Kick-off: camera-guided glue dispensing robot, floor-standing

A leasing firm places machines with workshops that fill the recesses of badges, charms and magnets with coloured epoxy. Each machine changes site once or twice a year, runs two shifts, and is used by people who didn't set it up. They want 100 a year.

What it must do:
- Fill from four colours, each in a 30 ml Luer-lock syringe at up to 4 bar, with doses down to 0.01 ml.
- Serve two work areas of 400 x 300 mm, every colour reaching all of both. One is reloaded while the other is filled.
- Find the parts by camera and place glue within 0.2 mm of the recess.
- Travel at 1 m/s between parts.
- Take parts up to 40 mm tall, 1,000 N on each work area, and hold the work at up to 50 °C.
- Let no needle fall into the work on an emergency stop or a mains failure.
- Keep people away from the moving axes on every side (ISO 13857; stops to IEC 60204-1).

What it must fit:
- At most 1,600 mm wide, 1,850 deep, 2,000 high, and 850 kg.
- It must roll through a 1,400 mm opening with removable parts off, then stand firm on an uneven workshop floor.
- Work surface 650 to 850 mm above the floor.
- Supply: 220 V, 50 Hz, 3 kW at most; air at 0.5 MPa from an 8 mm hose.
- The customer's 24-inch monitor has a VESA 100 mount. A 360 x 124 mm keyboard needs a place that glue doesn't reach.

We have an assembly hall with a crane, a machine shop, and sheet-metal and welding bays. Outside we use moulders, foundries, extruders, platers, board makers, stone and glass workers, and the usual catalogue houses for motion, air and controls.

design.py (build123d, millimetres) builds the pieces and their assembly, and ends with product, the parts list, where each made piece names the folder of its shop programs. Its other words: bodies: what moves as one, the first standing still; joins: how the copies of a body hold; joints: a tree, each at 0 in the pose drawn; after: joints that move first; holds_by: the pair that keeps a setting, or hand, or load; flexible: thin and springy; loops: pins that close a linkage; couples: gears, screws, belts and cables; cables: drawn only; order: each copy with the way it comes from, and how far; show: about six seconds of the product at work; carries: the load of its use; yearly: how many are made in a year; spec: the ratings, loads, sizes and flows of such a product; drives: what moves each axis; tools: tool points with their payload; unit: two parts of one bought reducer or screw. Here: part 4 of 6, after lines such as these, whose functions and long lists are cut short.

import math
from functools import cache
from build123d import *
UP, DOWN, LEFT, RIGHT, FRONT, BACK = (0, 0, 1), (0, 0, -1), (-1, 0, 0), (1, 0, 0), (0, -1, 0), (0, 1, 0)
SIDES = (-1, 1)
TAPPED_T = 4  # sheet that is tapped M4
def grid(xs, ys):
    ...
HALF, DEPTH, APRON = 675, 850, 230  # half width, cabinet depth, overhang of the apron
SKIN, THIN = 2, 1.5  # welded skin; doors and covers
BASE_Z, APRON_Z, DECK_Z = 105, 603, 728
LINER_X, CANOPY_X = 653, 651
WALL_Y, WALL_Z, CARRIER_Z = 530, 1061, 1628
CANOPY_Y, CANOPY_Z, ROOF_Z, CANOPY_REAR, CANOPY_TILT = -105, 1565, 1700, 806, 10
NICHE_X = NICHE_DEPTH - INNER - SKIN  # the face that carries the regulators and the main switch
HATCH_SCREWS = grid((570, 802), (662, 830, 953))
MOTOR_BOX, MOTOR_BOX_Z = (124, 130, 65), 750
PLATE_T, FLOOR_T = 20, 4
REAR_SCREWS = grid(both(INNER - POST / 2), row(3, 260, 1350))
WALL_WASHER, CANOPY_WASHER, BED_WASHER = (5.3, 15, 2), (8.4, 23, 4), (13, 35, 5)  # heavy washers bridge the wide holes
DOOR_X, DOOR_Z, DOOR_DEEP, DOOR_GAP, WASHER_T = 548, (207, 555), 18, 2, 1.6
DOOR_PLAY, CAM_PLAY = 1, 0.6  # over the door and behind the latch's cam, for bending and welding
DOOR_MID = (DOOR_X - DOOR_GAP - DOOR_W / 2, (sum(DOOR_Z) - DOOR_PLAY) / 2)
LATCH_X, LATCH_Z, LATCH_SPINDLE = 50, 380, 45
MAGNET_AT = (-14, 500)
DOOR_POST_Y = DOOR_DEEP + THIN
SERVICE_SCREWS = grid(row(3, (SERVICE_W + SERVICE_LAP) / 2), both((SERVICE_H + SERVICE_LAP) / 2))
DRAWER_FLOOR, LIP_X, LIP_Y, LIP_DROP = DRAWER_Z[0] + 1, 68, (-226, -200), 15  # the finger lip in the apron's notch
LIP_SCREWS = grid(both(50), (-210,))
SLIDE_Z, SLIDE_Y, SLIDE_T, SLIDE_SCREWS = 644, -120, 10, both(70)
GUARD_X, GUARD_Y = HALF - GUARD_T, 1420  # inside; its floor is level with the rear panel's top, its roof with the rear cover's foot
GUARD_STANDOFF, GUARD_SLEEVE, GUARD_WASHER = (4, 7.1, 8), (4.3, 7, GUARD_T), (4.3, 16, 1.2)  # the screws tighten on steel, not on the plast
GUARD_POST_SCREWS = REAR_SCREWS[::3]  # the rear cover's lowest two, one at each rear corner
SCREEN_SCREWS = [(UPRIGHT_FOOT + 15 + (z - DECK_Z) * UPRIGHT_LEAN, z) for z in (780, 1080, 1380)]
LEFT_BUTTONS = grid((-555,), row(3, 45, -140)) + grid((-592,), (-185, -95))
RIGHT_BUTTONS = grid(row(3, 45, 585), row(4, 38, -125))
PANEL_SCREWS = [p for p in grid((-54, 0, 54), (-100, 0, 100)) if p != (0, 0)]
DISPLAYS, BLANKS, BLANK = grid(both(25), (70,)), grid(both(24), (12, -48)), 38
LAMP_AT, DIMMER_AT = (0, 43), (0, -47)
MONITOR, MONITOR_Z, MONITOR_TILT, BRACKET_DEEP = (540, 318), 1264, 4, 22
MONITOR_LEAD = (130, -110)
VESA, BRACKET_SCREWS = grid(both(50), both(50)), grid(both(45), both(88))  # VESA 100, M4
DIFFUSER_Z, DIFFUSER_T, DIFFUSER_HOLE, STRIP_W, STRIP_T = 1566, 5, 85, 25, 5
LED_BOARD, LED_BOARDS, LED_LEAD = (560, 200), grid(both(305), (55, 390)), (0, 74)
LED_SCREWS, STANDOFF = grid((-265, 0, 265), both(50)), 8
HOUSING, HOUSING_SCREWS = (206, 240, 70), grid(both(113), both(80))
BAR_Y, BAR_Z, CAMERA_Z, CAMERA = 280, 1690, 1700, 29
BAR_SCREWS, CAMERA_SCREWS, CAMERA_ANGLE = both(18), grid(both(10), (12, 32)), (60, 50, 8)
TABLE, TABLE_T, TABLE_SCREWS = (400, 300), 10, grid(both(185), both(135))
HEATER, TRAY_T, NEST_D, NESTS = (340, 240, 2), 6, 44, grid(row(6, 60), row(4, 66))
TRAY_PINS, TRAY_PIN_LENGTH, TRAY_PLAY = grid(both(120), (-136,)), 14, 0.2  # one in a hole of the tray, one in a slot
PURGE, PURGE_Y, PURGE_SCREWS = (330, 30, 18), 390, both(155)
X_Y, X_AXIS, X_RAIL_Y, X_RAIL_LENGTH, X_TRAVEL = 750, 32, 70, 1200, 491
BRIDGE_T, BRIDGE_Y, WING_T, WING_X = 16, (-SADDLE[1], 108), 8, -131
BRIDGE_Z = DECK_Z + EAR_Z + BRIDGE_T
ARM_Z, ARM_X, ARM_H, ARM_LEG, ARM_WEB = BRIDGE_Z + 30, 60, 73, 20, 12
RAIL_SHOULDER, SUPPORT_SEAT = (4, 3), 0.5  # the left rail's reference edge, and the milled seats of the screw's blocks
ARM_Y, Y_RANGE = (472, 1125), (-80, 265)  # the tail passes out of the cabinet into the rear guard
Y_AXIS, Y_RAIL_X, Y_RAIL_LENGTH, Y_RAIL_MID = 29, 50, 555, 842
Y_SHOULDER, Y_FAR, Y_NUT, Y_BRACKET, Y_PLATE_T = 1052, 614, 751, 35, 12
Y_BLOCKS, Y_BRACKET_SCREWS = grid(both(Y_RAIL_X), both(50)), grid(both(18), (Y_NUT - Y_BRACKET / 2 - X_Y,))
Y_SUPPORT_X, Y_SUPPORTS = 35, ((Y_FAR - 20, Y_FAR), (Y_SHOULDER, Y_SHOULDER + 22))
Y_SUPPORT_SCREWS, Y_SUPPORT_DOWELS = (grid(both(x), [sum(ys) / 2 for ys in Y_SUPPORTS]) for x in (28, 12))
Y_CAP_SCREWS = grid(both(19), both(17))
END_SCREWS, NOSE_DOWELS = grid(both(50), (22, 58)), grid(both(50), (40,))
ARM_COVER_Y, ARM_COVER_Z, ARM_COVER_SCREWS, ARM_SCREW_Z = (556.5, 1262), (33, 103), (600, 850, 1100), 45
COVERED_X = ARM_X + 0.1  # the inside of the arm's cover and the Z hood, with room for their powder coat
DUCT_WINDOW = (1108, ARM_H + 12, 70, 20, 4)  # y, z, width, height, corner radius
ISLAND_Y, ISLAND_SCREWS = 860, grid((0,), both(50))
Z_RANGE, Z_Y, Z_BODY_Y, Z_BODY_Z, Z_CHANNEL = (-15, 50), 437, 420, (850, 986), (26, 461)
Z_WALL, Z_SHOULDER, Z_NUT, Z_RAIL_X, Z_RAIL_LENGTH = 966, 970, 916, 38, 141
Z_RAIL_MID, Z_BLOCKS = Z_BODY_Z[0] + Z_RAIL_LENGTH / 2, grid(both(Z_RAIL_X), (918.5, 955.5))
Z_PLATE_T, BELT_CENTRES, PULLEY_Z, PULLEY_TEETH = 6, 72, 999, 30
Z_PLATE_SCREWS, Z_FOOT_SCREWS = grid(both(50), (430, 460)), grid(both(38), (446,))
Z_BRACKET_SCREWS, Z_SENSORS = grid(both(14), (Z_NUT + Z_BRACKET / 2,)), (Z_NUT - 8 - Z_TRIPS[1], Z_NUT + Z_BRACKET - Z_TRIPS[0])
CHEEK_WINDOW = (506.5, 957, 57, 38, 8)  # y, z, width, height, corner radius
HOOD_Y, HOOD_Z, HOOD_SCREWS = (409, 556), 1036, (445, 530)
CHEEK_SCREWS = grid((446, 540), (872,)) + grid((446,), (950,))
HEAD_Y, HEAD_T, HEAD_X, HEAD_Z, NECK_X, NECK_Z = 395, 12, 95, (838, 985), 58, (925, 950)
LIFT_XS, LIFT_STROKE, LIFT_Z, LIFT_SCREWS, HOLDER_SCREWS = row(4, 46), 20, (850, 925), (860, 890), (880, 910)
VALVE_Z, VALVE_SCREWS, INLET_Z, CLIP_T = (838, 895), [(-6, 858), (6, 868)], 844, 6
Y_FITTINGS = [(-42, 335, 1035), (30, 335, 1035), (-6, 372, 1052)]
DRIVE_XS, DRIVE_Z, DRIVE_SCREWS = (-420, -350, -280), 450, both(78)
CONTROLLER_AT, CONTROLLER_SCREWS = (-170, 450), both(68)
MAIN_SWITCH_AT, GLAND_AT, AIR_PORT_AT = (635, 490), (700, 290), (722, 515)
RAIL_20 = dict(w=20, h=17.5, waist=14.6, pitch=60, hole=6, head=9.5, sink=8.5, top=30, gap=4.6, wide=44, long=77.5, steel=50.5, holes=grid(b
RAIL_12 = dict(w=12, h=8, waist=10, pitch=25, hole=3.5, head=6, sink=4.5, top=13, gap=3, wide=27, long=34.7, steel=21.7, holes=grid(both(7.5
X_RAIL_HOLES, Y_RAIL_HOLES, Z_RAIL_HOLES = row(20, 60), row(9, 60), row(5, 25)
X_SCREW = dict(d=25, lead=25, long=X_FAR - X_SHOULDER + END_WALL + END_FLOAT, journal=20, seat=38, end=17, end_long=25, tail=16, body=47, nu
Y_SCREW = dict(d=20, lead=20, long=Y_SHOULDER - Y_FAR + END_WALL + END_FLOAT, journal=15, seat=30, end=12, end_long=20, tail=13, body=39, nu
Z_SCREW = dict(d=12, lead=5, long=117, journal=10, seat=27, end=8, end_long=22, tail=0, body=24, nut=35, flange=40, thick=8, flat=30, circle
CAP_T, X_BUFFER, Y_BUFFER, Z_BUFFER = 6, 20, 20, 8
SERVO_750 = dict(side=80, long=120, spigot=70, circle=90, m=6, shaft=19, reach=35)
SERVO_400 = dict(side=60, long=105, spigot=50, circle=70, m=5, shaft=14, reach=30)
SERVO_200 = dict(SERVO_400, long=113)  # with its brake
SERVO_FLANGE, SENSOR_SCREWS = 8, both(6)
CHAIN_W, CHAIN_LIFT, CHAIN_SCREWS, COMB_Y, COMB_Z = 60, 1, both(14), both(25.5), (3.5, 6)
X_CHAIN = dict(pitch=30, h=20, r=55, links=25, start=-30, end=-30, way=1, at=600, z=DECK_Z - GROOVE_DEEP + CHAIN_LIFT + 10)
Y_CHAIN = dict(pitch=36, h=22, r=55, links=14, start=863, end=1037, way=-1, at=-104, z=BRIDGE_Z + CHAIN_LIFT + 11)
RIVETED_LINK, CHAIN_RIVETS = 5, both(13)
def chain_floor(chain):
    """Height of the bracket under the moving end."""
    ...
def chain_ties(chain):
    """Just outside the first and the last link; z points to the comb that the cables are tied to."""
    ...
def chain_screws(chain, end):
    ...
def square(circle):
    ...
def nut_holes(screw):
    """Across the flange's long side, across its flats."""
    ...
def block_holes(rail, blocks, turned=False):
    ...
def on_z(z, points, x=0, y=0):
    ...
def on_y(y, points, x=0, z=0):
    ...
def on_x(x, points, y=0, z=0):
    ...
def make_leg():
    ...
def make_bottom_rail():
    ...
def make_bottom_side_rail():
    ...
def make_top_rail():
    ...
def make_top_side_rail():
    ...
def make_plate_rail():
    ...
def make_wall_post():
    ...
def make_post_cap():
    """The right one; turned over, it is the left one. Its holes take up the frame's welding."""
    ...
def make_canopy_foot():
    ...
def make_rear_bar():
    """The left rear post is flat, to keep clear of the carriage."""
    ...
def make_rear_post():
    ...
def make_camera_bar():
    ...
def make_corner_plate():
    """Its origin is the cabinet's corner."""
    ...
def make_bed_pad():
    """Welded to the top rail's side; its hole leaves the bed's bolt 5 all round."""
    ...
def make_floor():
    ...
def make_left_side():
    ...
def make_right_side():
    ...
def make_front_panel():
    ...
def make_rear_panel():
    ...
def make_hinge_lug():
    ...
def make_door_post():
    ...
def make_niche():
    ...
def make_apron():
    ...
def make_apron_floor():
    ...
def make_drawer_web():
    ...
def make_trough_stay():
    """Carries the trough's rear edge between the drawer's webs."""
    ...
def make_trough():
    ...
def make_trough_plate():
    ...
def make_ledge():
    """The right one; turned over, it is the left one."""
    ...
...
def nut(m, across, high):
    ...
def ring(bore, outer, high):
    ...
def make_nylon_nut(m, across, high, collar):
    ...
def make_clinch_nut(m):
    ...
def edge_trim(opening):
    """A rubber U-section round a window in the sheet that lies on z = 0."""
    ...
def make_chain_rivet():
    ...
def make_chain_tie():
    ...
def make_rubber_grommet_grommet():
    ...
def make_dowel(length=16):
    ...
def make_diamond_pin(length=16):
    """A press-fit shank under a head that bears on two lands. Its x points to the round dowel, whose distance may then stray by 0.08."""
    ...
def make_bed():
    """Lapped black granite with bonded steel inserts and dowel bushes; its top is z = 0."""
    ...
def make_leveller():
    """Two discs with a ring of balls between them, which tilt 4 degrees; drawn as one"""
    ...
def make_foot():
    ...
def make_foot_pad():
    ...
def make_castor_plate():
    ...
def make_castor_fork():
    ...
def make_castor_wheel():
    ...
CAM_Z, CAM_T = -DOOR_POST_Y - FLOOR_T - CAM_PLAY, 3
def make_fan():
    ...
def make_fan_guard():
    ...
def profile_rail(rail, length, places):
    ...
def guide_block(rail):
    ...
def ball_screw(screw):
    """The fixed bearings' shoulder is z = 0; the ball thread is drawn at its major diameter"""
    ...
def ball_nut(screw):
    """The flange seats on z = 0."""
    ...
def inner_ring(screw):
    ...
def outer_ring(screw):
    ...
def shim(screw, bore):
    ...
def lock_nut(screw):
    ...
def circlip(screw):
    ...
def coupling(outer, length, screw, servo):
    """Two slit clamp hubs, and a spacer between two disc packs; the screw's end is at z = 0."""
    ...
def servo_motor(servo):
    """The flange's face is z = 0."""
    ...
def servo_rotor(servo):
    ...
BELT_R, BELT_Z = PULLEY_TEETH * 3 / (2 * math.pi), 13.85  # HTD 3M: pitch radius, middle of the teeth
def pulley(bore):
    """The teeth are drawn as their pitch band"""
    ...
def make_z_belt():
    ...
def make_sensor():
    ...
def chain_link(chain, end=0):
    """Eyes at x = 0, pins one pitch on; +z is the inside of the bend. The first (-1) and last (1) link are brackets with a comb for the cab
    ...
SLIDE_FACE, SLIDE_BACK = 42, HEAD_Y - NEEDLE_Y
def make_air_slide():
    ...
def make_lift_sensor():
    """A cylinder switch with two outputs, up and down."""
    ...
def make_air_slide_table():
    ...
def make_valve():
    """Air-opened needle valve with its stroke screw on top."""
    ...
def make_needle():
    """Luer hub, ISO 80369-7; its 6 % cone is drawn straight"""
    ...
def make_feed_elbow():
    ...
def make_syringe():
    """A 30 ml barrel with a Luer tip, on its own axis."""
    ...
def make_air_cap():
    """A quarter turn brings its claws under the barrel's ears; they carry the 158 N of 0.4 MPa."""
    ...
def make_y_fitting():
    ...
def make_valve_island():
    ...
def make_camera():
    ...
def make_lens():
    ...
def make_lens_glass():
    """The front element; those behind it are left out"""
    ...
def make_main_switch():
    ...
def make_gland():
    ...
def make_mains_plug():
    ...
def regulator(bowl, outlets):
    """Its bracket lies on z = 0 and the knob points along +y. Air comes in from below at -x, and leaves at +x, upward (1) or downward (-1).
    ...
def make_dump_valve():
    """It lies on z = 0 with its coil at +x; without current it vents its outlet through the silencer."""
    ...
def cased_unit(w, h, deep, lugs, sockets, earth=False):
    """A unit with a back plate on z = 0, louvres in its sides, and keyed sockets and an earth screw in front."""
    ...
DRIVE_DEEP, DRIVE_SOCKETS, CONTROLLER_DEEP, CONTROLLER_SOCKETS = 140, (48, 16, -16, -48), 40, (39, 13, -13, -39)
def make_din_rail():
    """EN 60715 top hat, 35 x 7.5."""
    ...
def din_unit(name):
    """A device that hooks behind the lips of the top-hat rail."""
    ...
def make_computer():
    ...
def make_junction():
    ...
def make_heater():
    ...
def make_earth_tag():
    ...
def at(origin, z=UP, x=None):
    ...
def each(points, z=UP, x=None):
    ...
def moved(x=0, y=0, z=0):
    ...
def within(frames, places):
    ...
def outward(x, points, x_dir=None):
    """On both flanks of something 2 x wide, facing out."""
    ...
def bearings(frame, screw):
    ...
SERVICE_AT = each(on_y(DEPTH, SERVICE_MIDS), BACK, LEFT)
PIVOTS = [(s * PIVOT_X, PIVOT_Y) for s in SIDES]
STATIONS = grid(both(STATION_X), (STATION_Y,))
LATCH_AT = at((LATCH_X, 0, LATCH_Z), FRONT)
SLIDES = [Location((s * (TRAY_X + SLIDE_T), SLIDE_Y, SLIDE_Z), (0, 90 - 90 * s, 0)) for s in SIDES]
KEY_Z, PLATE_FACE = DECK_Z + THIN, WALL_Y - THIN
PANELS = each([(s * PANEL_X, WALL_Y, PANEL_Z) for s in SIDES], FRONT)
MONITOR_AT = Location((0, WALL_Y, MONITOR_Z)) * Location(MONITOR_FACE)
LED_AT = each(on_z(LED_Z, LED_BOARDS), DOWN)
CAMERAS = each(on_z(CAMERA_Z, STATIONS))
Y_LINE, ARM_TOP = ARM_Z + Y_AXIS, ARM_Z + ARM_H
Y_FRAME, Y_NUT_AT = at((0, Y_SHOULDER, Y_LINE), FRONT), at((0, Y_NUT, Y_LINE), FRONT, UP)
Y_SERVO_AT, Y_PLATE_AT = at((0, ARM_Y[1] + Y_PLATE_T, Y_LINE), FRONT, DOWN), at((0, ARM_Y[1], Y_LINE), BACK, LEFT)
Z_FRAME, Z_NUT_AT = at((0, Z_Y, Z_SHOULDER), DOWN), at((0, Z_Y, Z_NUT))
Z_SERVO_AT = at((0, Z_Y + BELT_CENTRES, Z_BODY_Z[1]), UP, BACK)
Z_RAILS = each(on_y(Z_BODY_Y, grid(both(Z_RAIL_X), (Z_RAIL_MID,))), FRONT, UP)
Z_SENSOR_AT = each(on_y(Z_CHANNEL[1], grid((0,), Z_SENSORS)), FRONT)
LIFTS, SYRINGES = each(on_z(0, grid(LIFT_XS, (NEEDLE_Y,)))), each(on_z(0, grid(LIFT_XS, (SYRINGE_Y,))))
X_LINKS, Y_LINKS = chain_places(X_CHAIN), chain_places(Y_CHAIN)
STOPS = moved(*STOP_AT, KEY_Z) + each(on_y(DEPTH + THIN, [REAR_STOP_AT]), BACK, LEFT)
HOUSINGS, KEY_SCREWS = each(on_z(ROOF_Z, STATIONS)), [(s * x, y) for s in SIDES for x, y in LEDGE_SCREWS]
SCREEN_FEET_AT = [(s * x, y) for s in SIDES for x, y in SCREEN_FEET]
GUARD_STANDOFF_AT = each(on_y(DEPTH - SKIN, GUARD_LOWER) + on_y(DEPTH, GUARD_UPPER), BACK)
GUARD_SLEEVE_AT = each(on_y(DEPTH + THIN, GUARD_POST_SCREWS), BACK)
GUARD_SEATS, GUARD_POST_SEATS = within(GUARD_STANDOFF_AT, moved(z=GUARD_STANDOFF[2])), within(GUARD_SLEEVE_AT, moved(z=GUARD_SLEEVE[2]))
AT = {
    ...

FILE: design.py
    "Y block screw": each(on_z(BRIDGE_Z - BRIDGE_T + 5.5, block_holes(RAIL_20, Y_BLOCKS, True), 0, X_Y), DOWN),
    "Y nut bracket": moved(0, Y_NUT, Y_LINE),
    "Y bracket screw": each(on_z(BRIDGE_Z - BRIDGE_T + 5.5, Y_BRACKET_SCREWS, 0, X_Y), DOWN),
    "Y fixed block": moved(0, Y_SHOULDER, Y_LINE),
    "Y end block": moved(0, Y_SUPPORTS[0][0], Y_LINE),
    "Y support screw": each(on_z(ARM_TOP - 6.5, Y_SUPPORT_SCREWS)),
    "Y support dowel": each(on_z(ARM_Z + WEB_Z + SUPPORT_SEAT - 8, Y_SUPPORT_DOWELS[:2])),
    "Y support diamond pin": each(on_z(ARM_Z + WEB_Z + SUPPORT_SEAT - 8, Y_SUPPORT_DOWELS[2:]), UP, LEFT),
    "Y bearing cap": [Y_FRAME],
    "Y cap screw": within([Y_FRAME], each(on_z(CAP_T, Y_CAP_SCREWS))),
    "Y buffer": within([Y_FRAME], moved(z=CAP_T) + moved(z=Y_SHOULDER - Y_FAR - Y_BUFFER)),
    "Y coupling": [Y_FRAME * at((0, 0, -Y_SCREW["seat"] - 2), DOWN)],
    "Y motor plate": [Y_PLATE_AT],
    "Y plate dowel": each(on_y(ARM_Y[1] - 8, NOSE_DOWELS[:1], 0, ARM_Z), BACK),
    "Y plate diamond pin": each(on_y(ARM_Y[1] - 8, NOSE_DOWELS[1:], 0, ARM_Z), BACK, LEFT),
    "Y plate screw": within([Y_PLATE_AT], each(on_z(Y_PLATE_T - 5.5, END_SCREWS, 0, -Y_AXIS))),
    "Y motor screw": within([Y_SERVO_AT], each(on_z(-SERVO_FLANGE, square(SERVO_400["circle"])), DOWN)),
    "Valve island": moved(0, ISLAND_Y, ARM_TOP),
    "Island screw": each(on_z(ARM_TOP + 5, ISLAND_SCREWS, 0, ISLAND_Y)),
    "Arm cover": moved(z=ARM_Z),
    "Cover trim": each(on_x(-COVERED_X, [DUCT_WINDOW[:2]], 0, ARM_Z), LEFT),
    "Arm cover screw": outward(COVERED_X + THIN, grid(ARM_COVER_SCREWS, (ARM_Z + ARM_SCREW_Z,))),
    "Y chain arm": moved(z=ARM_Z),
    "Y chain arm screw": each(on_x(-COVERED_X - THIN - TAPPED_T, grid(Y_HOLDER_SCREWS, (ARM_Z + ARM_SCREW_Z,))), LEFT),
    "Y chain anchor": Y_LINKS[:1],
    "Y chain link": Y_LINKS[1:-1],
    "Y chain rivet": within([Y_LINKS[RIVETED_LINK]], each(on_z(-Y_CHAIN["h"] / 2, grid((Y_CHAIN["pitch"] / 2,), CHAIN_RIVETS)), DOWN)),
    "Y chain end": Y_LINKS[-1:],
    "Y anchor screw": each(on_z(Y_CHAIN["z"] - Y_CHAIN["h"] / 2 + 2, chain_screws(Y_CHAIN, "start"))),
    "Y chain end screw": each(on_z(chain_floor(Y_CHAIN) + CHAIN_LIFT + 2, chain_screws(Y_CHAIN, "end"))),
    "Y anchor tie": chain_ties(Y_CHAIN)[:1],
    "Y end tie": chain_ties(Y_CHAIN)[1:],
    "Z body": moved(y=Z_Y),
    "Nose dowel": each(on_y(ARM_Y[0] - 8, NOSE_DOWELS[:1], 0, ARM_Z), BACK),
    "Nose diamond pin": each(on_y(ARM_Y[0] + 8, NOSE_DOWELS[1:], 0, ARM_Z), FRONT, LEFT),
    "Nose screw": each(on_y(ARM_Y[0] - 15, END_SCREWS, 0, ARM_Z), FRONT),
    "Z rail": Z_RAILS,
    "Z guide block": each(on_y(Z_BODY_Y, Z_BLOCKS), FRONT, UP),
    "Z rail screw": within(Z_RAILS, each(on_z(RAIL_12["h"] - RAIL_12["sink"], grid(Z_RAIL_HOLES, (0,))))),
    "Z ball screw": [Z_FRAME],
    "Z ball nut": [Z_NUT_AT],
    "Z nut screw": within([Z_NUT_AT], each(on_z(-Z_SCREW["thick"], nut_holes(Z_SCREW)), DOWN)),
    "Z thrust bearing inner ring": bearings(Z_FRAME, Z_SCREW),
    "Z thrust bearing outer ring": bearings(Z_FRAME, Z_SCREW),
    "Z bearing shim": [Z_FRAME],
    "Z lock nut": [Z_FRAME * at((0, 0, -2 * Z_SCREW["bearing"][2]), DOWN)],
    "Z servo": [Z_SERVO_AT],
    "Z servo rotor": [Z_SERVO_AT],
    "Z limit sensor": Z_SENSOR_AT,
    "Z sensor screw": within(Z_SENSOR_AT, each(on_z(4.5, grid(SENSOR_SCREWS, (0,))))),
    "Z nut bracket": [Z_NUT_AT],
    "Z buffer": moved(0, Z_Y, Z_WALL - Z_BUFFER) + moved(0, Z_Y, Z_BODY_Z[0]),
    "Z foot": moved(0, Z_Y, Z_BODY_Z[0] - FLOOR_T),
    "Z foot screw": each(on_z(Z_BODY_Z[0] - FLOOR_T, Z_FOOT_SCREWS), DOWN),
    "Z motor plate": moved(0, Z_Y, Z_BODY_Z[1]),

    "Z plate screw": each(on_z(Z_BODY_Z[1] + Z_PLATE_T, Z_PLATE_SCREWS)),
    "Z motor screw": within([Z_SERVO_AT], each(on_z(-SERVO_FLANGE, square(SERVO_200["circle"])), DOWN)),
    "Z motor washer": within([Z_SERVO_AT], each(on_z(Z_PLATE_T, square(SERVO_200["circle"])))),
    "Z motor nut": within([Z_SERVO_AT], each(on_z(Z_PLATE_T + 1, square(SERVO_200["circle"])))),
    "Screw pulley": moved(0, Z_Y, PULLEY_Z),
    "Screw pulley set screw": [at((12, Z_Y, PULLEY_Z + 3.75), RIGHT)],
    "Motor pulley": moved(0, Z_Y + BELT_CENTRES, PULLEY_Z),
    "Motor pulley set screw": [at((12, Z_Y + BELT_CENTRES, PULLEY_Z + 3.75), RIGHT)],
    "Z belt": moved(0, Z_Y, PULLEY_Z + BELT_Z),
    "Z cheek": moved(x=-ARM_X - THIN) + moved(x=ARM_X),
    "Cheek trim": outward(ARM_X, [CHEEK_WINDOW[:2]]),
    "Cheek screw": outward(ARM_X + THIN, CHEEK_SCREWS),
    "Z hood": moved(z=HOOD_Z),
    "Hood screw": outward(COVERED_X + THIN, grid(HOOD_SCREWS, (Z_BODY_Z[1] + Z_PLATE_T / 2,))),
    "Head plate": moved(y=HEAD_Y),
    "Z block screw": each(on_y(HEAD_Y + 5, block_holes(RAIL_12, Z_BLOCKS, True)), FRONT),
    "Z bracket screw": each(on_y(HEAD_Y + 6, Z_BRACKET_SCREWS), FRONT),
    "Air slide": LIFTS,
    "Air slide table": LIFTS,
    "Lift sensor": LIFTS,
    "Air slide screw": within(LIFTS, each(on_y(SLIDE_BACK - 21, grid((0,), LIFT_SCREWS)), FRONT)),
    "Valve holder": LIFTS,
    "Holder screw": within(LIFTS, each(on_y(18, grid((0,), HOLDER_SCREWS)), FRONT)),
    "Valve": LIFTS,
    "Valve screw": within(LIFTS, each(on_y(-5, VALVE_SCREWS), FRONT)),
    "Needle": LIFTS,
    "Feed elbow": LIFTS,
    "Syringe clip": within(LIFTS, moved(z=VALVE_Z[1])),
    "Clip set screw": within(LIFTS, [at((13.5, 0, VALVE_Z[1] + CLIP_T / 2), RIGHT)]),
    "Syringe": SYRINGES,
    "Air cap": SYRINGES,
    "Y fitting": each(Y_FITTINGS[:2], DOWN) + each(Y_FITTINGS[2:]),
    "Table base": each(on_z(DECK_Z, STATIONS)),
    "Heater": each(on_z(DECK_Z + TABLE_T - HEATER[2], STATIONS)),
    "Table plate": each(on_z(DECK_Z + TABLE_T, STATIONS)),
    "Table screw": within(each(on_z(DECK_Z + 2 * TABLE_T - 6.5, STATIONS)), each(on_z(0, TABLE_SCREWS))),
    "Table pin": within(each(on_z(DECK_Z + TABLE_T, STATIONS)), each(on_z(0, TRAY_PINS))),
    "Tray": each(on_z(DECK_Z + 2 * TABLE_T, STATIONS)),
    "Purge tray": moved(0, PURGE_Y, DECK_Z),
    "Purge tray screw": each(on_z(DECK_Z + PURGE[2] - 6, grid(PURGE_SCREWS, (PURGE_Y,)))),
    "LED standoff": within(LED_AT, each(on_z(-STANDOFF, LED_SCREWS))),
    "Grommet": within(LED_AT, moved(*LED_LEAD, SKIN - STANDOFF)) + each(on_y(WALL_Y, [MONITOR_LEAD], -4, MONITOR_Z), FRONT) + each(on_x(NICHE_X, [AIR_PORT_AT]), LEFT),
    "LED board": LED_AT,
    "LED screw": within(LED_AT, each(on_z(1.6, LED_SCREWS))),
    "Diffuser": moved(z=DIFFUSER_Z),
    "Diffuser screw": each(on_z(DIFFUSER_Z, DIFFUSER_SCREWS), DOWN),
    "Camera bracket": each(on_z(BAR_Z, STATIONS)),
    "Camera bracket screw": each([(x + u, BAR_Y, BAR_Z + 8) for x, y in STATIONS for u in BAR_SCREWS]),
    "Camera": CAMERAS,
    "Lens": CAMERAS,
    "Lens glass": CAMERAS,
    "Camera screw": within(CAMERAS, each(on_y(CAMERA / 2 + 8, CAMERA_SCREWS), BACK)),
    "Camera housing": each(on_z(ROOF_Z + HOUSING[2], STATIONS), DOWN),
    "Housing screw": within(HOUSINGS, each(on_z(THIN, HOUSING_SCREWS))),
    "Monitor bracket": moved(0, WALL_Y, MONITOR_Z),
    "Monitor": [MONITOR_AT],
    "VESA screw": within([MONITOR_AT], each(on_z(-SKIN, VESA), DOWN)),
    "Bracket nut": each(on_y(WALL_Y - SKIN, BRACKET_SCREWS, 0, MONITOR_Z), FRONT),
    "Monitor bracket screw": each(on_y(WALL_Y + SKIN, BRACKET_SCREWS, 0, MONITOR_Z), BACK),
    "Heater panel": PANELS[:1],
    "Light panel": PANELS[1:],
    "Panel screw": within(PANELS, each(on_z(THIN, PANEL_SCREWS))),
    "Heater controller": within(PANELS[:1], each(on_z(THIN, DISPLAYS))),
    "Pilot lamp": within(PANELS[1:], moved(*LAMP_AT, THIN)),
    "Pilot lamp nut": within(within(PANELS[1:], moved(*LAMP_AT, THIN)), moved(z=-THIN - 3)),
    "Dimmer": within(PANELS[1:], moved(*DIMMER_AT, THIN)),
    "Dimmer nut": within(within(PANELS[1:], moved(*DIMMER_AT, THIN)), moved(z=-THIN - 3)),
    "Rear cover": moved(y=DEPTH),
    "Rear cover screw": each(on_y(DEPTH + THIN, [p for p in REAR_SCREWS if p not in GUARD_POST_SCREWS]), BACK),
    "Rear guard": moved(),
    "Rear guard end": moved(x=-HALF) + moved(x=GUARD_X),
    "Guard standoff": GUARD_STANDOFF_AT,
    "Guard sleeve": GUARD_SLEEVE_AT,
    "Guard washer": GUARD_SEATS + GUARD_POST_SEATS,
    "Guard screw": within(GUARD_SEATS, moved(z=GUARD_WASHER[2])),
    "Guard post screw": within(GUARD_POST_SEATS, moved(z=GUARD_WASHER[2])),
    "Left key plate": moved(z=DECK_Z),
    "Right key plate": moved(z=DECK_Z),
    "Key plate screw": each(on_z(KEY_Z, KEY_SCREWS)),
    "Screen nut": outward(LINER_X + SKIN, SCREEN_SCREWS),
    "Screen foot nut": each(on_z(DECK_Z - SKIN, SCREEN_FEET_AT), DOWN),
    "Left screen": moved(x=THIN - LINER_X),
    "Right screen": moved(x=LINER_X - THIN),
    "Screen screw": [at(p, (-s, 0, 0)) for s in SIDES for p in on_x(s * (LINER_X - THIN), SCREEN_SCREWS)] + each(on_z(DECK_Z + THIN, SCREEN_FEET_AT)),
    "Left button": each(on_z(KEY_Z, LEFT_BUTTONS)),
    "Left button nut": within(each(on_z(KEY_Z, LEFT_BUTTONS)), moved(z=-THIN - 3)),
    "Right button": each(on_z(KEY_Z, RIGHT_BUTTONS)),
    "Right button nut": within(each(on_z(KEY_Z, RIGHT_BUTTONS)), moved(z=-THIN - 3)),
    "Stop guard": STOPS,
    "Stop button": within(STOPS, moved(z=2)),
    "Stop button nut": within(STOPS, moved(z=-THIN - 3)),
    "Left hatch": moved(x=-HALF - THIN),
    "Right hatch": moved(x=HALF),
    "Motor box": [at((-HALF - THIN - MOTOR_BOX[2], X_Y, MOTOR_BOX_Z), RIGHT)],
    "Hatch screw": outward(HALF + THIN, HATCH_SCREWS),
    "Service cover": SERVICE_AT,
    "Service cover screw": within(SERVICE_AT, each(on_z(THIN, SERVICE_SCREWS))),
    "Door": [at((-DOOR_MID[0], 0, DOOR_MID[1]), BACK, LEFT)],
    "Latch door": [at((DOOR_MID[0], 0, DOOR_MID[1]), BACK)],
    "Hinge washer": each(on_z(DOOR_Z[0], PIVOTS) + on_z(DOOR_Z[1] - WASHER_T - DOOR_PLAY, PIVOTS)),
    "Hinge pin": each(on_z(DOOR_Z[0], PIVOTS)) + each(on_z(DOOR_Z[1], PIVOTS), DOWN),
    "Latch": [LATCH_AT],
    "Latch handle": [LATCH_AT],
    "Latch cam": within([LATCH_AT], moved(0, LATCH_SPINDLE, CAM_Z)),
    "Cam screw": [LATCH_AT * at((0, LATCH_SPINDLE, CAM_Z - CAM_T), DOWN)],
    "Door magnet": [at((MAGNET_AT[0], DOOR_POST_Y, MAGNET_AT[1]), FRONT)],
    "Drawer": moved(0, SLIDE_Y, SLIDE_Z),
    "Finger lip": moved(z=DRAWER_FLOOR),
    "Lip screw": each(on_z(DRAWER_FLOOR - THIN, LIP_SCREWS), DOWN),
    "Slide channel": SLIDES,
    "Slide runner": SLIDES,
    "Channel screw": within(SLIDES, each(on_x(SKIN, grid(SLIDE_SCREWS, (0,))), RIGHT)),
    "Runner screw": within(SLIDES, each(on_x(-SLIDE_T - THIN, grid(SLIDE_SCREWS, (0,))), LEFT)),
    "Keyboard": moved(0, SLIDE_Y, DRAWER_FLOOR + THIN),
}

if __name__ == "__main__":
    assembly = Compound(children=[
        *[place * piece for piece in [make_leg()] for place in AT["Leg"]],  # Leg
        *[place * piece for piece in [make_bottom_rail()] for place in AT["Bottom rail"]],  # Bottom rail
        *[place * piece for piece in [make_bottom_side_rail()] for place in AT["Bottom side rail"]],  # Bottom side rail
        *[place * piece for piece in [make_top_side_rail()] for place in AT["Top side rail"]],  # Top side rail
        *[place * piece for piece in [make_top_rail()] for place in AT["Top rail"]],  # Top rail
        *[place * piece for piece in [make_plate_rail()] for place in AT["Plate rail"]],  # Plate rail
        *[place * piece for piece in [make_wall_post()] for place in AT["Wall post"]],  # Wall post
        *[place * piece for piece in [make_post_cap()] for place in AT["Post cap"]],  # Post cap
        *[place * piece for piece in [make_rear_post()] for place in AT["Rear post"]],  # Rear post
        *[place * piece for piece in [make_rear_bar()] for place in AT["Rear bar"]],  # Rear bar
        *[place * piece for piece in [make_corner_plate()] for place in AT["Corner plate"]],  # Corner plate
        *[place * piece for piece in [make_bed_pad()] for place in AT["Bed pad"]],  # Bed pad
        *[place * piece for piece in [make_floor()] for place in AT["Floor"]],  # Floor
        *[place * piece for piece in [make_door_post()] for place in AT["Door post"]],  # Door post
        *[place * piece for piece in [make_hinge_lug()] for place in AT["Hinge lug"]],  # Hinge lug
        *[place * piece for piece in [make_left_side()] for place in AT["Left side"]],  # Left side
        *[place * piece for piece in [make_right_side()] for place in AT["Right side"]],  # Right side
        *[place * piece for piece in [make_front_panel()] for place in AT["Front panel"]],  # Front panel
        *[place * piece for piece in [make_rear_panel()] for place in AT["Rear panel"]],  # Rear panel
        *[place * piece for piece in [make_niche()] for place in AT["Niche"]],  # Niche
        *[place * piece for piece in [make_apron()] for place in AT["Apron"]],  # Apron
        *[place * piece for piece in [make_apron_floor()] for place in AT["Apron floor"]],  # Apron floor
        *[place * piece for piece in [make_drawer_web()] for place in AT["Drawer web"]],  # Drawer web
        *[place * piece for piece in [make_trough_stay()] for place in AT["Trough stay"]],  # Trough stay
        *[place * piece for piece in [make_trough()] for place in AT["Trough"]],  # Trough
        *[place * piece for piece in [make_trough_plate()] for place in AT["Trough plate"]],  # Trough plate
        *[place * piece for piece in [make_ledge()] for place in AT["Ledge"]],  # Ledge
        *[place * piece for piece in [make_left_liner()] for place in AT["Left liner"]],  # Left liner
        *[place * piece for piece in [make_right_liner()] for place in AT["Right liner"]],  # Right liner
        *[place * piece for piece in [make_monitor_wall()] for place in AT["Monitor wall"]],  # Monitor wall
        *[place * piece for piece in [ring(*WALL_WASHER)] for place in AT["Wall washer"]],  # Wall washer
        *[place * piece for piece in [make_socket_screw(5, 10)] for place in AT["Wall screw"]],  # Wall screw
        *[place * piece for piece in [make_canopy()] for place in AT["Canopy"]],  # Canopy
        *[place * piece for piece in [make_canopy_foot()] for place in AT["Canopy foot"]],  # Canopy foot
        *[place * piece for piece in [ring(*CANOPY_WASHER)] for place in AT["Canopy washer"]],  # Canopy washer
        *[place * piece for piece in [make_socket_screw(8, 25)] for place in AT["Canopy screw"]],  # Canopy screw
        *[place * piece for piece in [make_roof()] for place in AT["Roof"]],  # Roof
        *[place * piece for piece in [make_light_carrier()] for place in AT["Light carrier"]],  # Light carrier
        *[place * piece for piece in [make_camera_bar()] for place in AT["Camera bar"]],  # Camera bar
        *[place * piece for piece in [make_long_strip()] for place in AT["Long strip"]],  # Long strip
        *[place * piece for piece in [make_short_strip()] for place in AT["Short strip"]],  # Short strip
        *[place * piece for piece in [make_clinch_nut(4)] for place in AT["Hatch nut"]],  # Hatch nut
        *[place * piece for piece in [make_clinch_nut(4)] for place in AT["Service cover nut"]],  # Service cover nut
        *[place * piece for piece in [make_clinch_nut(4)] for place in AT["Regulator nut"]],  # Regulator nut
        *[place * piece for piece in [make_clinch_nut(4)] for place in AT["Junction nut"]],  # Junction nut
        *[place * piece for piece in [make_clinch_nut(4)] for place in AT["Key plate nut"]],  # Key plate nut
        *[place * piece for piece in [make_clinch_nut(3)] for place in AT["Panel nut"]],  # Panel nut
        *[place * piece for piece in [make_clinch_nut(4)] for place in AT["Housing nut"]],  # Housing nut
        *[place * piece for piece in [make_clinch_nut(4)] for place in AT["Plate nut"]],  # Plate nut
        *[place * piece for piece in [make_clinch_nut(3)] for place in AT["Dump valve nut"]],  # Dump valve nut
        *[place * piece for piece in [make_clinch_nut(4)] for place in AT["Rear cover nut"]],  # Rear cover nut
        *[place * piece for piece in [make_clinch_nut(4)] for place in AT["Earth nut"]],  # Earth nut
        *[place * piece for piece in [make_clinch_nut(4)] for place in AT["Lip nut"]],  # Lip nut
        *[place * piece for piece in [make_foot()] for place in AT["Foot"]],  # Foot
        *[place * piece for piece in [make_foot_pad()] for place in AT["Foot pad"]],  # Foot pad
        *[place * piece for piece in [nut(20, 30, 10)] for place in AT["Foot nut"]],  # Foot nut
        *[place * piece for piece in [make_castor_plate()] for place in AT["Castor plate"]],  # Castor plate
        *[place * piece for piece in [make_castor_fork()] for place in AT["Castor fork"]],  # Castor fork
        *[place * piece for piece in [make_castor_wheel()] for place in AT["Castor wheel"]],  # Castor wheel
        *[place * piece for piece in [make_socket_screw(8, 65)] for place in AT["Castor axle"]],  # Castor axle
        *[place * piece for piece in [make_nylon_nut(8, 13, 6.8, 2.4)] for place in AT["Castor axle nut"]],  # Castor axle nut
        *[place * piece for piece in [make_socket_screw(8, 16)] for place in AT["Castor screw"]],  # Castor screw
        *[place * piece for piece in [make_electrical_plate()] for place in AT["Electrical plate"]],  # Electrical plate
        *[place * piece for piece in [make_socket_screw(5, 8)] for place in AT["Plate top screw"]],  # Plate top screw
        *[place * piece for piece in [make_socket_screw(4, 6)] for place in AT["Plate foot screw"]],  # Plate foot screw
        *[place * piece for piece in [cased_unit(55, 140, DRIVE_DEEP, DRIVE_SCREWS, DRIVE_SOCKETS, True)] for place in AT["X servo drive"]],  # X servo drive
        *[place * piece for piece in [cased_unit(45, 140, DRIVE_DEEP, DRIVE_SCREWS, DRIVE_SOCKETS, True)] for place in AT["Y servo drive"]],  # Y servo drive
        *[place * piece for piece in [cased_unit(45, 140, DRIVE_DEEP, DRIVE_SCREWS, DRIVE_SOCKETS, True)] for place in AT["Z servo drive"]],  # Z servo drive
        *[place * piece for piece in [cased_unit(120, 120, CONTROLLER_DEEP, CONTROLLER_SCREWS, CONTROLLER_SOCKETS)] for place in AT["Motion controller"]],  # Motion controller
        *[place * piece for piece in [make_socket_screw(4, 8)] for place in AT["Drive screw"]],  # Drive screw
        *[place * piece for piece in [make_dump_valve()] for place in AT["Dump valve"]],  # Dump valve
        *[place * piece for piece in [make_socket_screw(3, 25)] for place in AT["Dump valve screw"]],  # Dump valve screw
        *[place * piece for piece in [make_io_board()] for place in AT["IO board"]],  # IO board
        *[place * piece for piece in [ring(3, 4.2, STANDOFF)] for place in AT["IO standoff"]],  # IO standoff
        *[place * piece for piece in [make_button_screw(3, 6)] for place in AT["IO screw"]],  # IO screw
        *[place * piece for piece in [make_din_rail()] for place in AT["DIN rail"]],  # DIN rail
        *[place * piece for piece in [make_button_screw(4, 6)] for place in AT["DIN rail screw"]],  # DIN rail screw
        *[place * piece for piece in [din_unit("Terminal row")] for place in AT["Terminal row"]],  # Terminal row
        *[place * piece for piece in [din_unit("Circuit breaker")] for place in AT["Circuit breaker"]],  # Circuit breaker
        *[place * piece for piece in [din_unit("Mains filter")] for place in AT["Mains filter"]],  # Mains filter
        *[place * piece for piece in [din_unit("Contactor")] for place in AT["Contactor"]],  # Contactor
        *[place * piece for piece in [din_unit("Safety relay")] for place in AT["Safety relay"]],  # Safety relay
        *[place * piece for piece in [din_unit("Power supply")] for place in AT["Power supply"]],  # Power supply
        *[place * piece for piece in [din_unit("Left heater relay")] for place in AT["Left heater relay"]],  # Left heater relay
        *[place * piece for piece in [din_unit("Right heater relay")] for place in AT["Right heater relay"]],  # Right heater relay
        *[place * piece for piece in [din_unit("Low-voltage terminal row")] for place in AT["Low-voltage terminal row"]],  # Low-voltage terminal row
        *[place * piece for piece in [make_earth_tag()] for place in AT["Earth tag"]],  # Earth tag
        *[place * piece for piece in [ring(4.3, 8, 0.5)] for place in AT["Earth washer"]],  # Earth washer
        *[place * piece for piece in [make_socket_screw(4, 6)] for place in AT["Earth screw"]],  # Earth screw
        *[place * piece for piece in [make_computer()] for place in AT["Computer"]],  # Computer
        *[place * piece for piece in [make_socket_screw(4, 6)] for place in AT["Computer screw"]],  # Computer screw
        *[place * piece for piece in [make_fan()] for place in AT["Fan"]],  # Fan
        *[place * piece for piece in [make_fan_guard()] for place in AT["Fan guard"]],  # Fan guard
        *[place * piece for piece in [make_socket_screw(4, 16)] for place in AT["Fan screw"]],  # Fan screw
        *[place * piece for piece in [regulator(60, SIDES)] for place in AT["Filter regulator"]],  # Filter regulator
        *[place * piece for piece in [regulator(8, (1,))] for place in AT["Syringe regulator"]],  # Syringe regulator
        *[place * piece for piece in [make_socket_screw(4, 6)] for place in AT["Regulator screw"]],  # Regulator screw
        *[place * piece for piece in [make_main_switch()] for place in AT["Main switch"]],  # Main switch
        *[place * piece for piece in [nut(22, 27, 3)] for place in AT["Main switch nut"]],  # Main switch nut
        *[place * piece for piece in [make_gland()] for place in AT["Gland"]],  # Gland
        *[place * piece for piece in [nut(20, 24, 3)] for place in AT["Gland nut"]],  # Gland nut
        *[place * piece for piece in [make_mains_plug()] for place in AT["Mains plug"]],  # Mains plug
        *[place * piece for piece in [make_junction()] for place in AT["Junction"]],  # Junction
        *[place * piece for piece in [make_socket_screw(4, 8)] for place in AT["Junction screw"]],  # Junction screw
        *[place * piece for piece in [make_bed()] for place in AT["Bed"]],  # Bed
        *[place * piece for piece in [make_leveller()] for place in AT["Bed leveller"]],  # Bed leveller
        *[place * piece for piece in [ring(*BED_WASHER)] for place in AT["Bed washer"]],  # Bed washer
        *[place * piece for piece in [make_socket_screw(12, 60)] for place in AT["Bed bolt"]],  # Bed bolt
        *[place * piece for piece in [make_dowel()] for place in AT["Bed dowel"]],  # Bed dowel
        *[place * piece for piece in [make_diamond_pin()] for place in AT["Bed diamond pin"]],  # Bed diamond pin
        *[place * piece for piece in [profile_rail(RAIL_20, X_RAIL_LENGTH, X_RAIL_HOLES)] for place in AT["X rail"]],  # X rail
        *[place * piece for piece in [guide_block(RAIL_20)] for place in AT["X guide block"]],  # X guide block
        *[place * piece for piece in [make_socket_screw(5, 20)] for place in AT["X rail screw"]],  # X rail screw
        *[place * piece for piece in [ball_screw(X_SCREW)] for place in AT["X ball screw"]],  # X ball screw
        *[place * piece for piece in [ball_nut(X_SCREW)] for place in AT["X ball nut"]],  # X ball nut
        *[place * piece for piece in [make_socket_screw(6, 25)] for place in AT["X nut screw"]],  # X nut screw
        *[place * piece for piece in [inner_ring(X_SCREW)] for place in AT["X thrust bearing inner ring"]],  # X thrust bearing inner ring
        *[place * piece for piece in [inner_ring(X_SCREW)] for place in AT["X floating bearing inner ring"]],  # X floating bearing inner ring
        *[place * piece for piece in [outer_ring(X_SCREW)] for place in AT["X thrust bearing outer ring"]],  # X thrust bearing outer ring
        *[place * piece for piece in [outer_ring(X_SCREW)] for place in AT["X floating bearing outer ring"]],  # X floating bearing outer ring
        *[place * piece for piece in [shim(X_SCREW, 30)] for place in AT["X bearing shim"]],  # X bearing shim
        *[place * piece for piece in [lock_nut(X_SCREW)] for place in AT["X lock nut"]],  # X lock nut
        *[place * piece for piece in [circlip(X_SCREW)] for place in AT["X circlip"]],  # X circlip
        *[place * piece for piece in [servo_motor(SERVO_750)] for place in AT["X servo"]],  # X servo
        *[place * piece for piece in [servo_rotor(SERVO_750)] for place in AT["X servo rotor"]],  # X servo rotor
        *[place * piece for piece in [make_sensor()] for place in AT["X limit sensor"]],  # X limit sensor
        *[place * piece for piece in [make_socket_screw(3, 10)] for place in AT["X sensor screw"]],  # X sensor screw
        *[place * piece for piece in [make_x_mount()] for place in AT["X mount"]],  # X mount
        *[place * piece for piece in [make_x_end_block()] for place in AT["X end block"]],  # X end block
        *[place * piece for piece in [make_socket_screw(6, 50)] for place in AT["X mount screw"]],  # X mount screw
        *[place * piece for piece in [make_x_bearing_cap()] for place in AT["X bearing cap"]],  # X bearing cap
        *[place * piece for piece in [make_socket_screw(4, 14)] for place in AT["X cap screw"]],  # X cap screw
        *[place * piece for piece in [ring(27, 48, X_BUFFER)] for place in AT["X buffer"]],  # X buffer
        *[place * piece for piece in [make_x_nut_bracket()] for place in AT["X nut bracket"]],  # X nut bracket
        *[place * piece for piece in [coupling(40, 50, X_SCREW, SERVO_750)] for place in AT["X coupling"]],  # X coupling
        *[place * piece for piece in [make_x_motor_plate()] for place in AT["X motor plate"]],  # X motor plate
        *[place * piece for piece in [make_dowel()] for place in AT["X plate dowel"]],  # X plate dowel
        *[place * piece for piece in [make_diamond_pin()] for place in AT["X plate diamond pin"]],  # X plate diamond pin
        *[place * piece for piece in [make_socket_screw(5, 16)] for place in AT["X plate screw"]],  # X plate screw
        *[place * piece for piece in [make_socket_screw(6, 20)] for place in AT["X motor screw"]],  # X motor screw
        *[place * piece for piece in [make_saddle()] for place in AT["Saddle"]],  # Saddle
        *[place * piece for piece in [make_socket_screw(5, 30)] for place in AT["X block screw"]],  # X block screw
        *[place * piece for piece in [make_socket_screw(5, 12)] for place in AT["X bracket screw"]],  # X bracket screw
        *[place * piece for piece in [make_dowel()] for place in AT["Saddle dowel"]],  # Saddle dowel
        *[place * piece for piece in [make_diamond_pin()] for place in AT["Saddle diamond pin"]],  # Saddle diamond pin
        *[place * piece for piece in [make_x_chain_arm()] for place in AT["X chain arm"]],  # X chain arm
        *[place * piece for piece in [make_button_screw(4, 10)] for place in AT["X chain arm screw"]],  # X chain arm screw
        *[place * piece for piece in [chain_link(X_CHAIN, -1)] for place in AT["X chain anchor"]],  # X chain anchor
        *[place * piece for piece in [chain_link(X_CHAIN)] for place in AT["X chain link"]],  # X chain link
        *[place * piece for piece in [chain_link(X_CHAIN, 1)] for place in AT["X chain end"]],  # X chain end
        *[place * piece for piece in [make_button_screw(4, 10)] for place in AT["X anchor screw"]],  # X anchor screw
        *[place * piece for piece in [make_button_screw(4, 8)] for place in AT["X chain end screw"]],  # X chain end screw
        *[place * piece for piece in [make_chain_tie()] for place in AT["X anchor tie"]],  # X anchor tie
        *[place * piece for piece in [make_chain_tie()] for place in AT["X end tie"]],  # X end tie
        *[place * piece for piece in [make_x_cover_strip()] for place in AT["X cover strip"]],  # X cover strip
        *[place * piece for piece in [make_button_screw(4, 8)] for place in AT["X strip screw"]],  # X strip screw
        *[place * piece for piece in [make_cover_post()] for place in AT["Cover post"]],  # Cover post
        *[place * piece for piece in [make_x_cover()] for place in AT["X cover"]],  # X cover
        *[place * piece for piece in [make_button_screw(5, 10)] for place in AT["X cover screw"]],  # X cover screw
        *[place * piece for piece in [make_bridge()] for place in AT["Bridge"]],  # Bridge
        *[place * piece for piece in [make_socket_screw(5, 20)] for place in AT["Bridge screw"]],  # Bridge screw
        *[place * piece for piece in [make_harness_tray()] for place in AT["Harness tray"]],  # Harness tray
        *[place * piece for piece in [make_button_screw(3, 8)] for place in AT["Harness tray screw"]],  # Harness tray screw
        *[place * piece for piece in [make_arm()] for place in AT["Arm"]],  # Arm
        *[place * piece for piece in [profile_rail(RAIL_20, Y_RAIL_LENGTH, Y_RAIL_HOLES)] for place in AT["Y rail"]],  # Y rail
        *[place * piece for piece in [guide_block(RAIL_20)] for place in AT["Y guide block"]],  # Y guide block
        *[place * piece for piece in [make_socket_screw(5, 20)] for place in AT["Y rail screw"]],  # Y rail screw
        *[place * piece for piece in [ball_screw(Y_SCREW)] for place in AT["Y ball screw"]],  # Y ball screw
        *[place * piece for piece in [ball_nut(Y_SCREW)] for place in AT["Y ball nut"]],  # Y ball nut
        *[place * piece for piece in [make_socket_screw(5, 20)] for place in AT["Y nut screw"]],  # Y nut screw
        *[place * piece for piece in [inner_ring(Y_SCREW)] for place in AT["Y thrust bearing inner ring"]],  # Y thrust bearing inner ring
        *[place * piece for piece in [inner_ring(Y_SCREW)] for place in AT["Y floating bearing inner ring"]],  # Y floating bearing inner ring
        *[place * piece for piece in [outer_ring(Y_SCREW)] for place in AT["Y thrust bearing outer ring"]],  # Y thrust bearing outer ring
        *[place * piece for piece in [outer_ring(Y_SCREW)] for place in AT["Y floating bearing outer ring"]],  # Y floating bearing outer ring
        *[place * piece for piece in [shim(Y_SCREW, 22)] for place in AT["Y bearing shim"]],  # Y bearing shim
        *[place * piece for piece in [lock_nut(Y_SCREW)] for place in AT["Y lock nut"]],  # Y lock nut
        *[place * piece for piece in [circlip(Y_SCREW)] for place in AT["Y circlip"]],  # Y circlip
        *[place * piece for piece in [servo_motor(SERVO_400)] for place in AT["Y servo"]],  # Y servo
        *[place * piece for piece in [servo_rotor(SERVO_400)] for place in AT["Y servo rotor"]],  # Y servo rotor
        *[place * piece for piece in [make_sensor()] for place in AT["Y limit sensor"]],  # Y limit sensor
        *[place * piece for piece in [make_socket_screw(3, 10)] for place in AT["Y sensor screw"]],  # Y sensor screw
        *[place * piece for piece in [make_socket_screw(5, 16)] for place in AT["Y block screw"]],  # Y block screw
        *[place * piece for piece in [make_y_nut_bracket()] for place in AT["Y nut bracket"]],  # Y nut bracket
        *[place * piece for piece in [make_socket_screw(5, 20)] for place in AT["Y bracket screw"]],  # Y bracket screw
        *[place * piece for piece in [make_y_fixed_block()] for place in AT["Y fixed block"]],  # Y fixed block
        *[place * piece for piece in [make_y_end_block()] for place in AT["Y end block"]],  # Y end block
        *[place * piece for piece in [make_socket_screw(6, 16)] for place in AT["Y support screw"]],  # Y support screw
        *[place * piece for piece in [make_dowel()] for place in AT["Y support dowel"]],  # Y support dowel
        *[place * piece for piece in [make_diamond_pin()] for place in AT["Y support diamond pin"]],  # Y support diamond pin
        *[place * piece for piece in [make_y_bearing_cap()] for place in AT["Y bearing cap"]],  # Y bearing cap
        *[place * piece for piece in [make_socket_screw(4, 14)] for place in AT["Y cap screw"]],  # Y cap screw
        *[place * piece for piece in [ring(22, 40, Y_BUFFER)] for place in AT["Y buffer"]],  # Y buffer
        *[place * piece for piece in [coupling(32, 42, Y_SCREW, SERVO_400)] for place in AT["Y coupling"]],  # Y coupling
        *[place * piece for piece in [make_y_motor_plate()] for place in AT["Y motor plate"]],  # Y motor plate
        *[place * piece for piece in [make_dowel()] for place in AT["Y plate dowel"]],  # Y plate dowel
        *[place * piece for piece in [make_diamond_pin()] for place in AT["Y plate diamond pin"]],  # Y plate diamond pin
        *[place * piece for piece in [make_socket_screw(5, 16)] for place in AT["Y plate screw"]],  # Y plate screw
        *[place * piece for piece in [make_socket_screw(5, 16)] for place in AT["Y motor screw"]],  # Y motor screw
        *[place * piece for piece in [make_valve_island()] for place in AT["Valve island"]],  # Valve island
        *[place * piece for piece in [make_socket_screw(4, 12)] for place in AT["Island screw"]],  # Island screw
        *[place * piece for piece in [make_arm_cover()] for place in AT["Arm cover"]],  # Arm cover

        *[place * piece for piece in [edge_trim(DUCT_WINDOW)] for place in AT["Cover trim"]],  # Cover trim
        *[place * piece for piece in [make_button_screw(4, 8)] for place in AT["Arm cover screw"]],  # Arm cover screw
        *[place * piece for piece in [make_y_chain_arm()] for place in AT["Y chain arm"]],  # Y chain arm
        *[place * piece for piece in [make_button_screw(4, 12)] for place in AT["Y chain arm screw"]],  # Y chain arm screw
        *[place * piece for piece in [chain_link(Y_CHAIN, -1)] for place in AT["Y chain anchor"]],  # Y chain anchor
        *[place * piece for piece in [chain_link(Y_CHAIN)] for place in AT["Y chain link"]],  # Y chain link
        *[place * piece for piece in [make_chain_rivet()] for place in AT["Y chain rivet"]],  # Y chain rivet
        *[place * piece for piece in [chain_link(Y_CHAIN, 1)] for place in AT["Y chain end"]],  # Y chain end
        *[place * piece for piece in [make_button_screw(4, 8)] for place in AT["Y anchor screw"]],  # Y anchor screw
        *[place * piece for piece in [make_button_screw(4, 8)] for place in AT["Y chain end screw"]],  # Y chain end screw
        *[place * piece for piece in [make_chain_tie()] for place in AT["Y anchor tie"]],  # Y anchor tie
        *[place * piece for piece in [make_chain_tie()] for place in AT["Y end tie"]],  # Y end tie
        *[place * piece for piece in [make_z_body()] for place in AT["Z body"]],  # Z body
        *[place * piece for piece in [make_dowel()] for place in AT["Nose dowel"]],  # Nose dowel
        *[place * piece for piece in [make_diamond_pin()] for place in AT["Nose diamond pin"]],  # Nose diamond pin
        *[place * piece for piece in [make_socket_screw(5, 25)] for place in AT["Nose screw"]],  # Nose screw
        *[place * piece for piece in [profile_rail(RAIL_12, Z_RAIL_LENGTH, Z_RAIL_HOLES)] for place in AT["Z rail"]],  # Z rail
        *[place * piece for piece in [guide_block(RAIL_12)] for place in AT["Z guide block"]],  # Z guide block
        *[place * piece for piece in [make_socket_screw(3, 10)] for place in AT["Z rail screw"]],  # Z rail screw
        *[place * piece for piece in [ball_screw(Z_SCREW)] for place in AT["Z ball screw"]],  # Z ball screw
        *[place * piece for piece in [ball_nut(Z_SCREW)] for place in AT["Z ball nut"]],  # Z ball nut
        *[place * piece for piece in [make_socket_screw(4, 16)] for place in AT["Z nut screw"]],  # Z nut screw
        *[place * piece for piece in [inner_ring(Z_SCREW)] for place in AT["Z thrust bearing inner ring"]],  # Z thrust bearing inner ring
        *[place * piece for piece in [outer_ring(Z_SCREW)] for place in AT["Z thrust bearing outer ring"]],  # Z thrust bearing outer ring
        *[place * piece for piece in [shim(Z_SCREW, 19)] for place in AT["Z bearing shim"]],  # Z bearing shim
        *[place * piece for piece in [lock_nut(Z_SCREW)] for place in AT["Z lock nut"]],  # Z lock nut
        *[place * piece for piece in [servo_motor(SERVO_200)] for place in AT["Z servo"]],  # Z servo
        *[place * piece for piece in [servo_rotor(SERVO_200)] for place in AT["Z servo rotor"]],  # Z servo rotor
        *[place * piece for piece in [make_sensor()] for place in AT["Z limit sensor"]],  # Z limit sensor
        *[place * piece for piece in [make_socket_screw(3, 10)] for place in AT["Z sensor screw"]],  # Z sensor screw
        *[place * piece for piece in [make_z_nut_bracket()] for place in AT["Z nut bracket"]],  # Z nut bracket
        *[place * piece for piece in [ring(14, 24, Z_BUFFER)] for place in AT["Z buffer"]],  # Z buffer
        *[place * piece for piece in [make_z_foot()] for place in AT["Z foot"]],  # Z foot
        *[place * piece for piece in [make_button_screw(4, 10)] for place in AT["Z foot screw"]],  # Z foot screw
        *[place * piece for piece in [make_z_motor_plate()] for place in AT["Z motor plate"]],  # Z motor plate
        *[place * piece for piece in [make_socket_screw(5, 16)] for place in AT["Z plate screw"]],  # Z plate screw
        *[place * piece for piece in [make_socket_screw(5, 25)] for place in AT["Z motor screw"]],  # Z motor screw
        *[place * piece for piece in [ring(5.3, 10, 1)] for place in AT["Z motor washer"]],  # Z motor washer
        *[place * piece for piece in [make_nylon_nut(5, 8, 4.7, 1.5)] for place in AT["Z motor nut"]],  # Z motor nut
        *[place * piece for piece in [pulley(8)] for place in AT["Screw pulley"]],  # Screw pulley
        *[place * piece for piece in [make_set_screw(4, 8)] for place in AT["Screw pulley set screw"]],  # Screw pulley set screw
        *[place * piece for piece in [pulley(14)] for place in AT["Motor pulley"]],  # Motor pulley
        *[place * piece for piece in [make_set_screw(4, 5)] for place in AT["Motor pulley set screw"]],  # Motor pulley set screw
        *[place * piece for piece in [make_z_belt()] for place in AT["Z belt"]],  # Z belt
        *[place * piece for piece in [make_z_cheek()] for place in AT["Z cheek"]],  # Z cheek
        *[place * piece for piece in [edge_trim(CHEEK_WINDOW)] for place in AT["Cheek trim"]],  # Cheek trim
        *[place * piece for piece in [make_button_screw(4, 8)] for place in AT["Cheek screw"]],  # Cheek screw
        *[place * piece for piece in [make_z_hood()] for place in AT["Z hood"]],  # Z hood
        *[place * piece for piece in [make_button_screw(3, 6)] for place in AT["Hood screw"]],  # Hood screw
        *[place * piece for piece in [make_head_plate()] for place in AT["Head plate"]],  # Head plate
        *[place * piece for piece in [make_socket_screw(3, 10)] for place in AT["Z block screw"]],  # Z block screw
        *[place * piece for piece in [make_socket_screw(5, 16)] for place in AT["Z bracket screw"]],  # Z bracket screw
        *[place * piece for piece in [make_air_slide()] for place in AT["Air slide"]],  # Air slide
        *[place * piece for piece in [make_air_slide_table()] for place in AT["Air slide table"]],  # Air slide table
        *[place * piece for piece in [make_lift_sensor()] for place in AT["Lift sensor"]],  # Lift sensor
        *[place * piece for piece in [make_socket_screw(4, 30)] for place in AT["Air slide screw"]],  # Air slide screw
        *[place * piece for piece in [make_valve_holder()] for place in AT["Valve holder"]],  # Valve holder
        *[place * piece for piece in [make_socket_screw(4, 16)] for place in AT["Holder screw"]],  # Holder screw
        *[place * piece for piece in [make_valve()] for place in AT["Valve"]],  # Valve
        *[place * piece for piece in [make_socket_screw(3, 20)] for place in AT["Valve screw"]],  # Valve screw
        *[place * piece for piece in [make_needle()] for place in AT["Needle"]],  # Needle
        *[place * piece for piece in [make_feed_elbow()] for place in AT["Feed elbow"]],  # Feed elbow
        *[place * piece for piece in [make_syringe_clip()] for place in AT["Syringe clip"]],  # Syringe clip
        *[place * piece for piece in [make_set_screw(3, 6)] for place in AT["Clip set screw"]],  # Clip set screw
        *[place * piece for piece in [make_syringe()] for place in AT["Syringe"]],  # Syringe
        *[place * piece for piece in [make_air_cap()] for place in AT["Air cap"]],  # Air cap
        *[place * piece for piece in [make_y_fitting()] for place in AT["Y fitting"]],  # Y fitting
        *[place * piece for piece in [make_table_base()] for place in AT["Table base"]],  # Table base
        *[place * piece for piece in [make_heater()] for place in AT["Heater"]],  # Heater
        *[place * piece for piece in [make_table_plate()] for place in AT["Table plate"]],  # Table plate
        *[place * piece for piece in [make_socket_screw(6, 25)] for place in AT["Table screw"]],  # Table screw
        *[place * piece for piece in [make_dowel(TRAY_PIN_LENGTH)] for place in AT["Table pin"]],  # Table pin
        *[place * piece for piece in [make_tray()] for place in AT["Tray"]],  # Tray
        *[place * piece for piece in [make_purge_tray()] for place in AT["Purge tray"]],  # Purge tray
        *[place * piece for piece in [make_socket_screw(4, 20)] for place in AT["Purge tray screw"]],  # Purge tray screw
        *[place * piece for piece in [ring(3, 4.2, STANDOFF)] for place in AT["LED standoff"]],  # LED standoff
        *[place * piece for piece in [make_rubber_grommet_grommet()] for place in AT["Grommet"]],  # Grommet
        *[place * piece for piece in [make_led_board()] for place in AT["LED board"]],  # LED board
        *[place * piece for piece in [make_button_screw(3, 6)] for place in AT["LED screw"]],  # LED screw
        *[place * piece for piece in [make_diffuser()] for place in AT["Diffuser"]],  # Diffuser
        *[place * piece for piece in [make_button_screw(5, 10)] for place in AT["Diffuser screw"]],  # Diffuser screw
        *[place * piece for piece in [make_camera_bracket()] for place in AT["Camera bracket"]],  # Camera bracket
        *[place * piece for piece in [make_socket_screw(4, 12)] for place in AT["Camera bracket screw"]],  # Camera bracket screw
        *[place * piece for piece in [make_camera()] for place in AT["Camera"]],  # Camera
        *[place * piece for piece in [make_lens()] for place in AT["Lens"]],  # Lens
        *[place * piece for piece in [make_lens_glass()] for place in AT["Lens glass"]],  # Lens glass
        *[place * piece for piece in [make_socket_screw(3, 12)] for place in AT["Camera screw"]],  # Camera screw
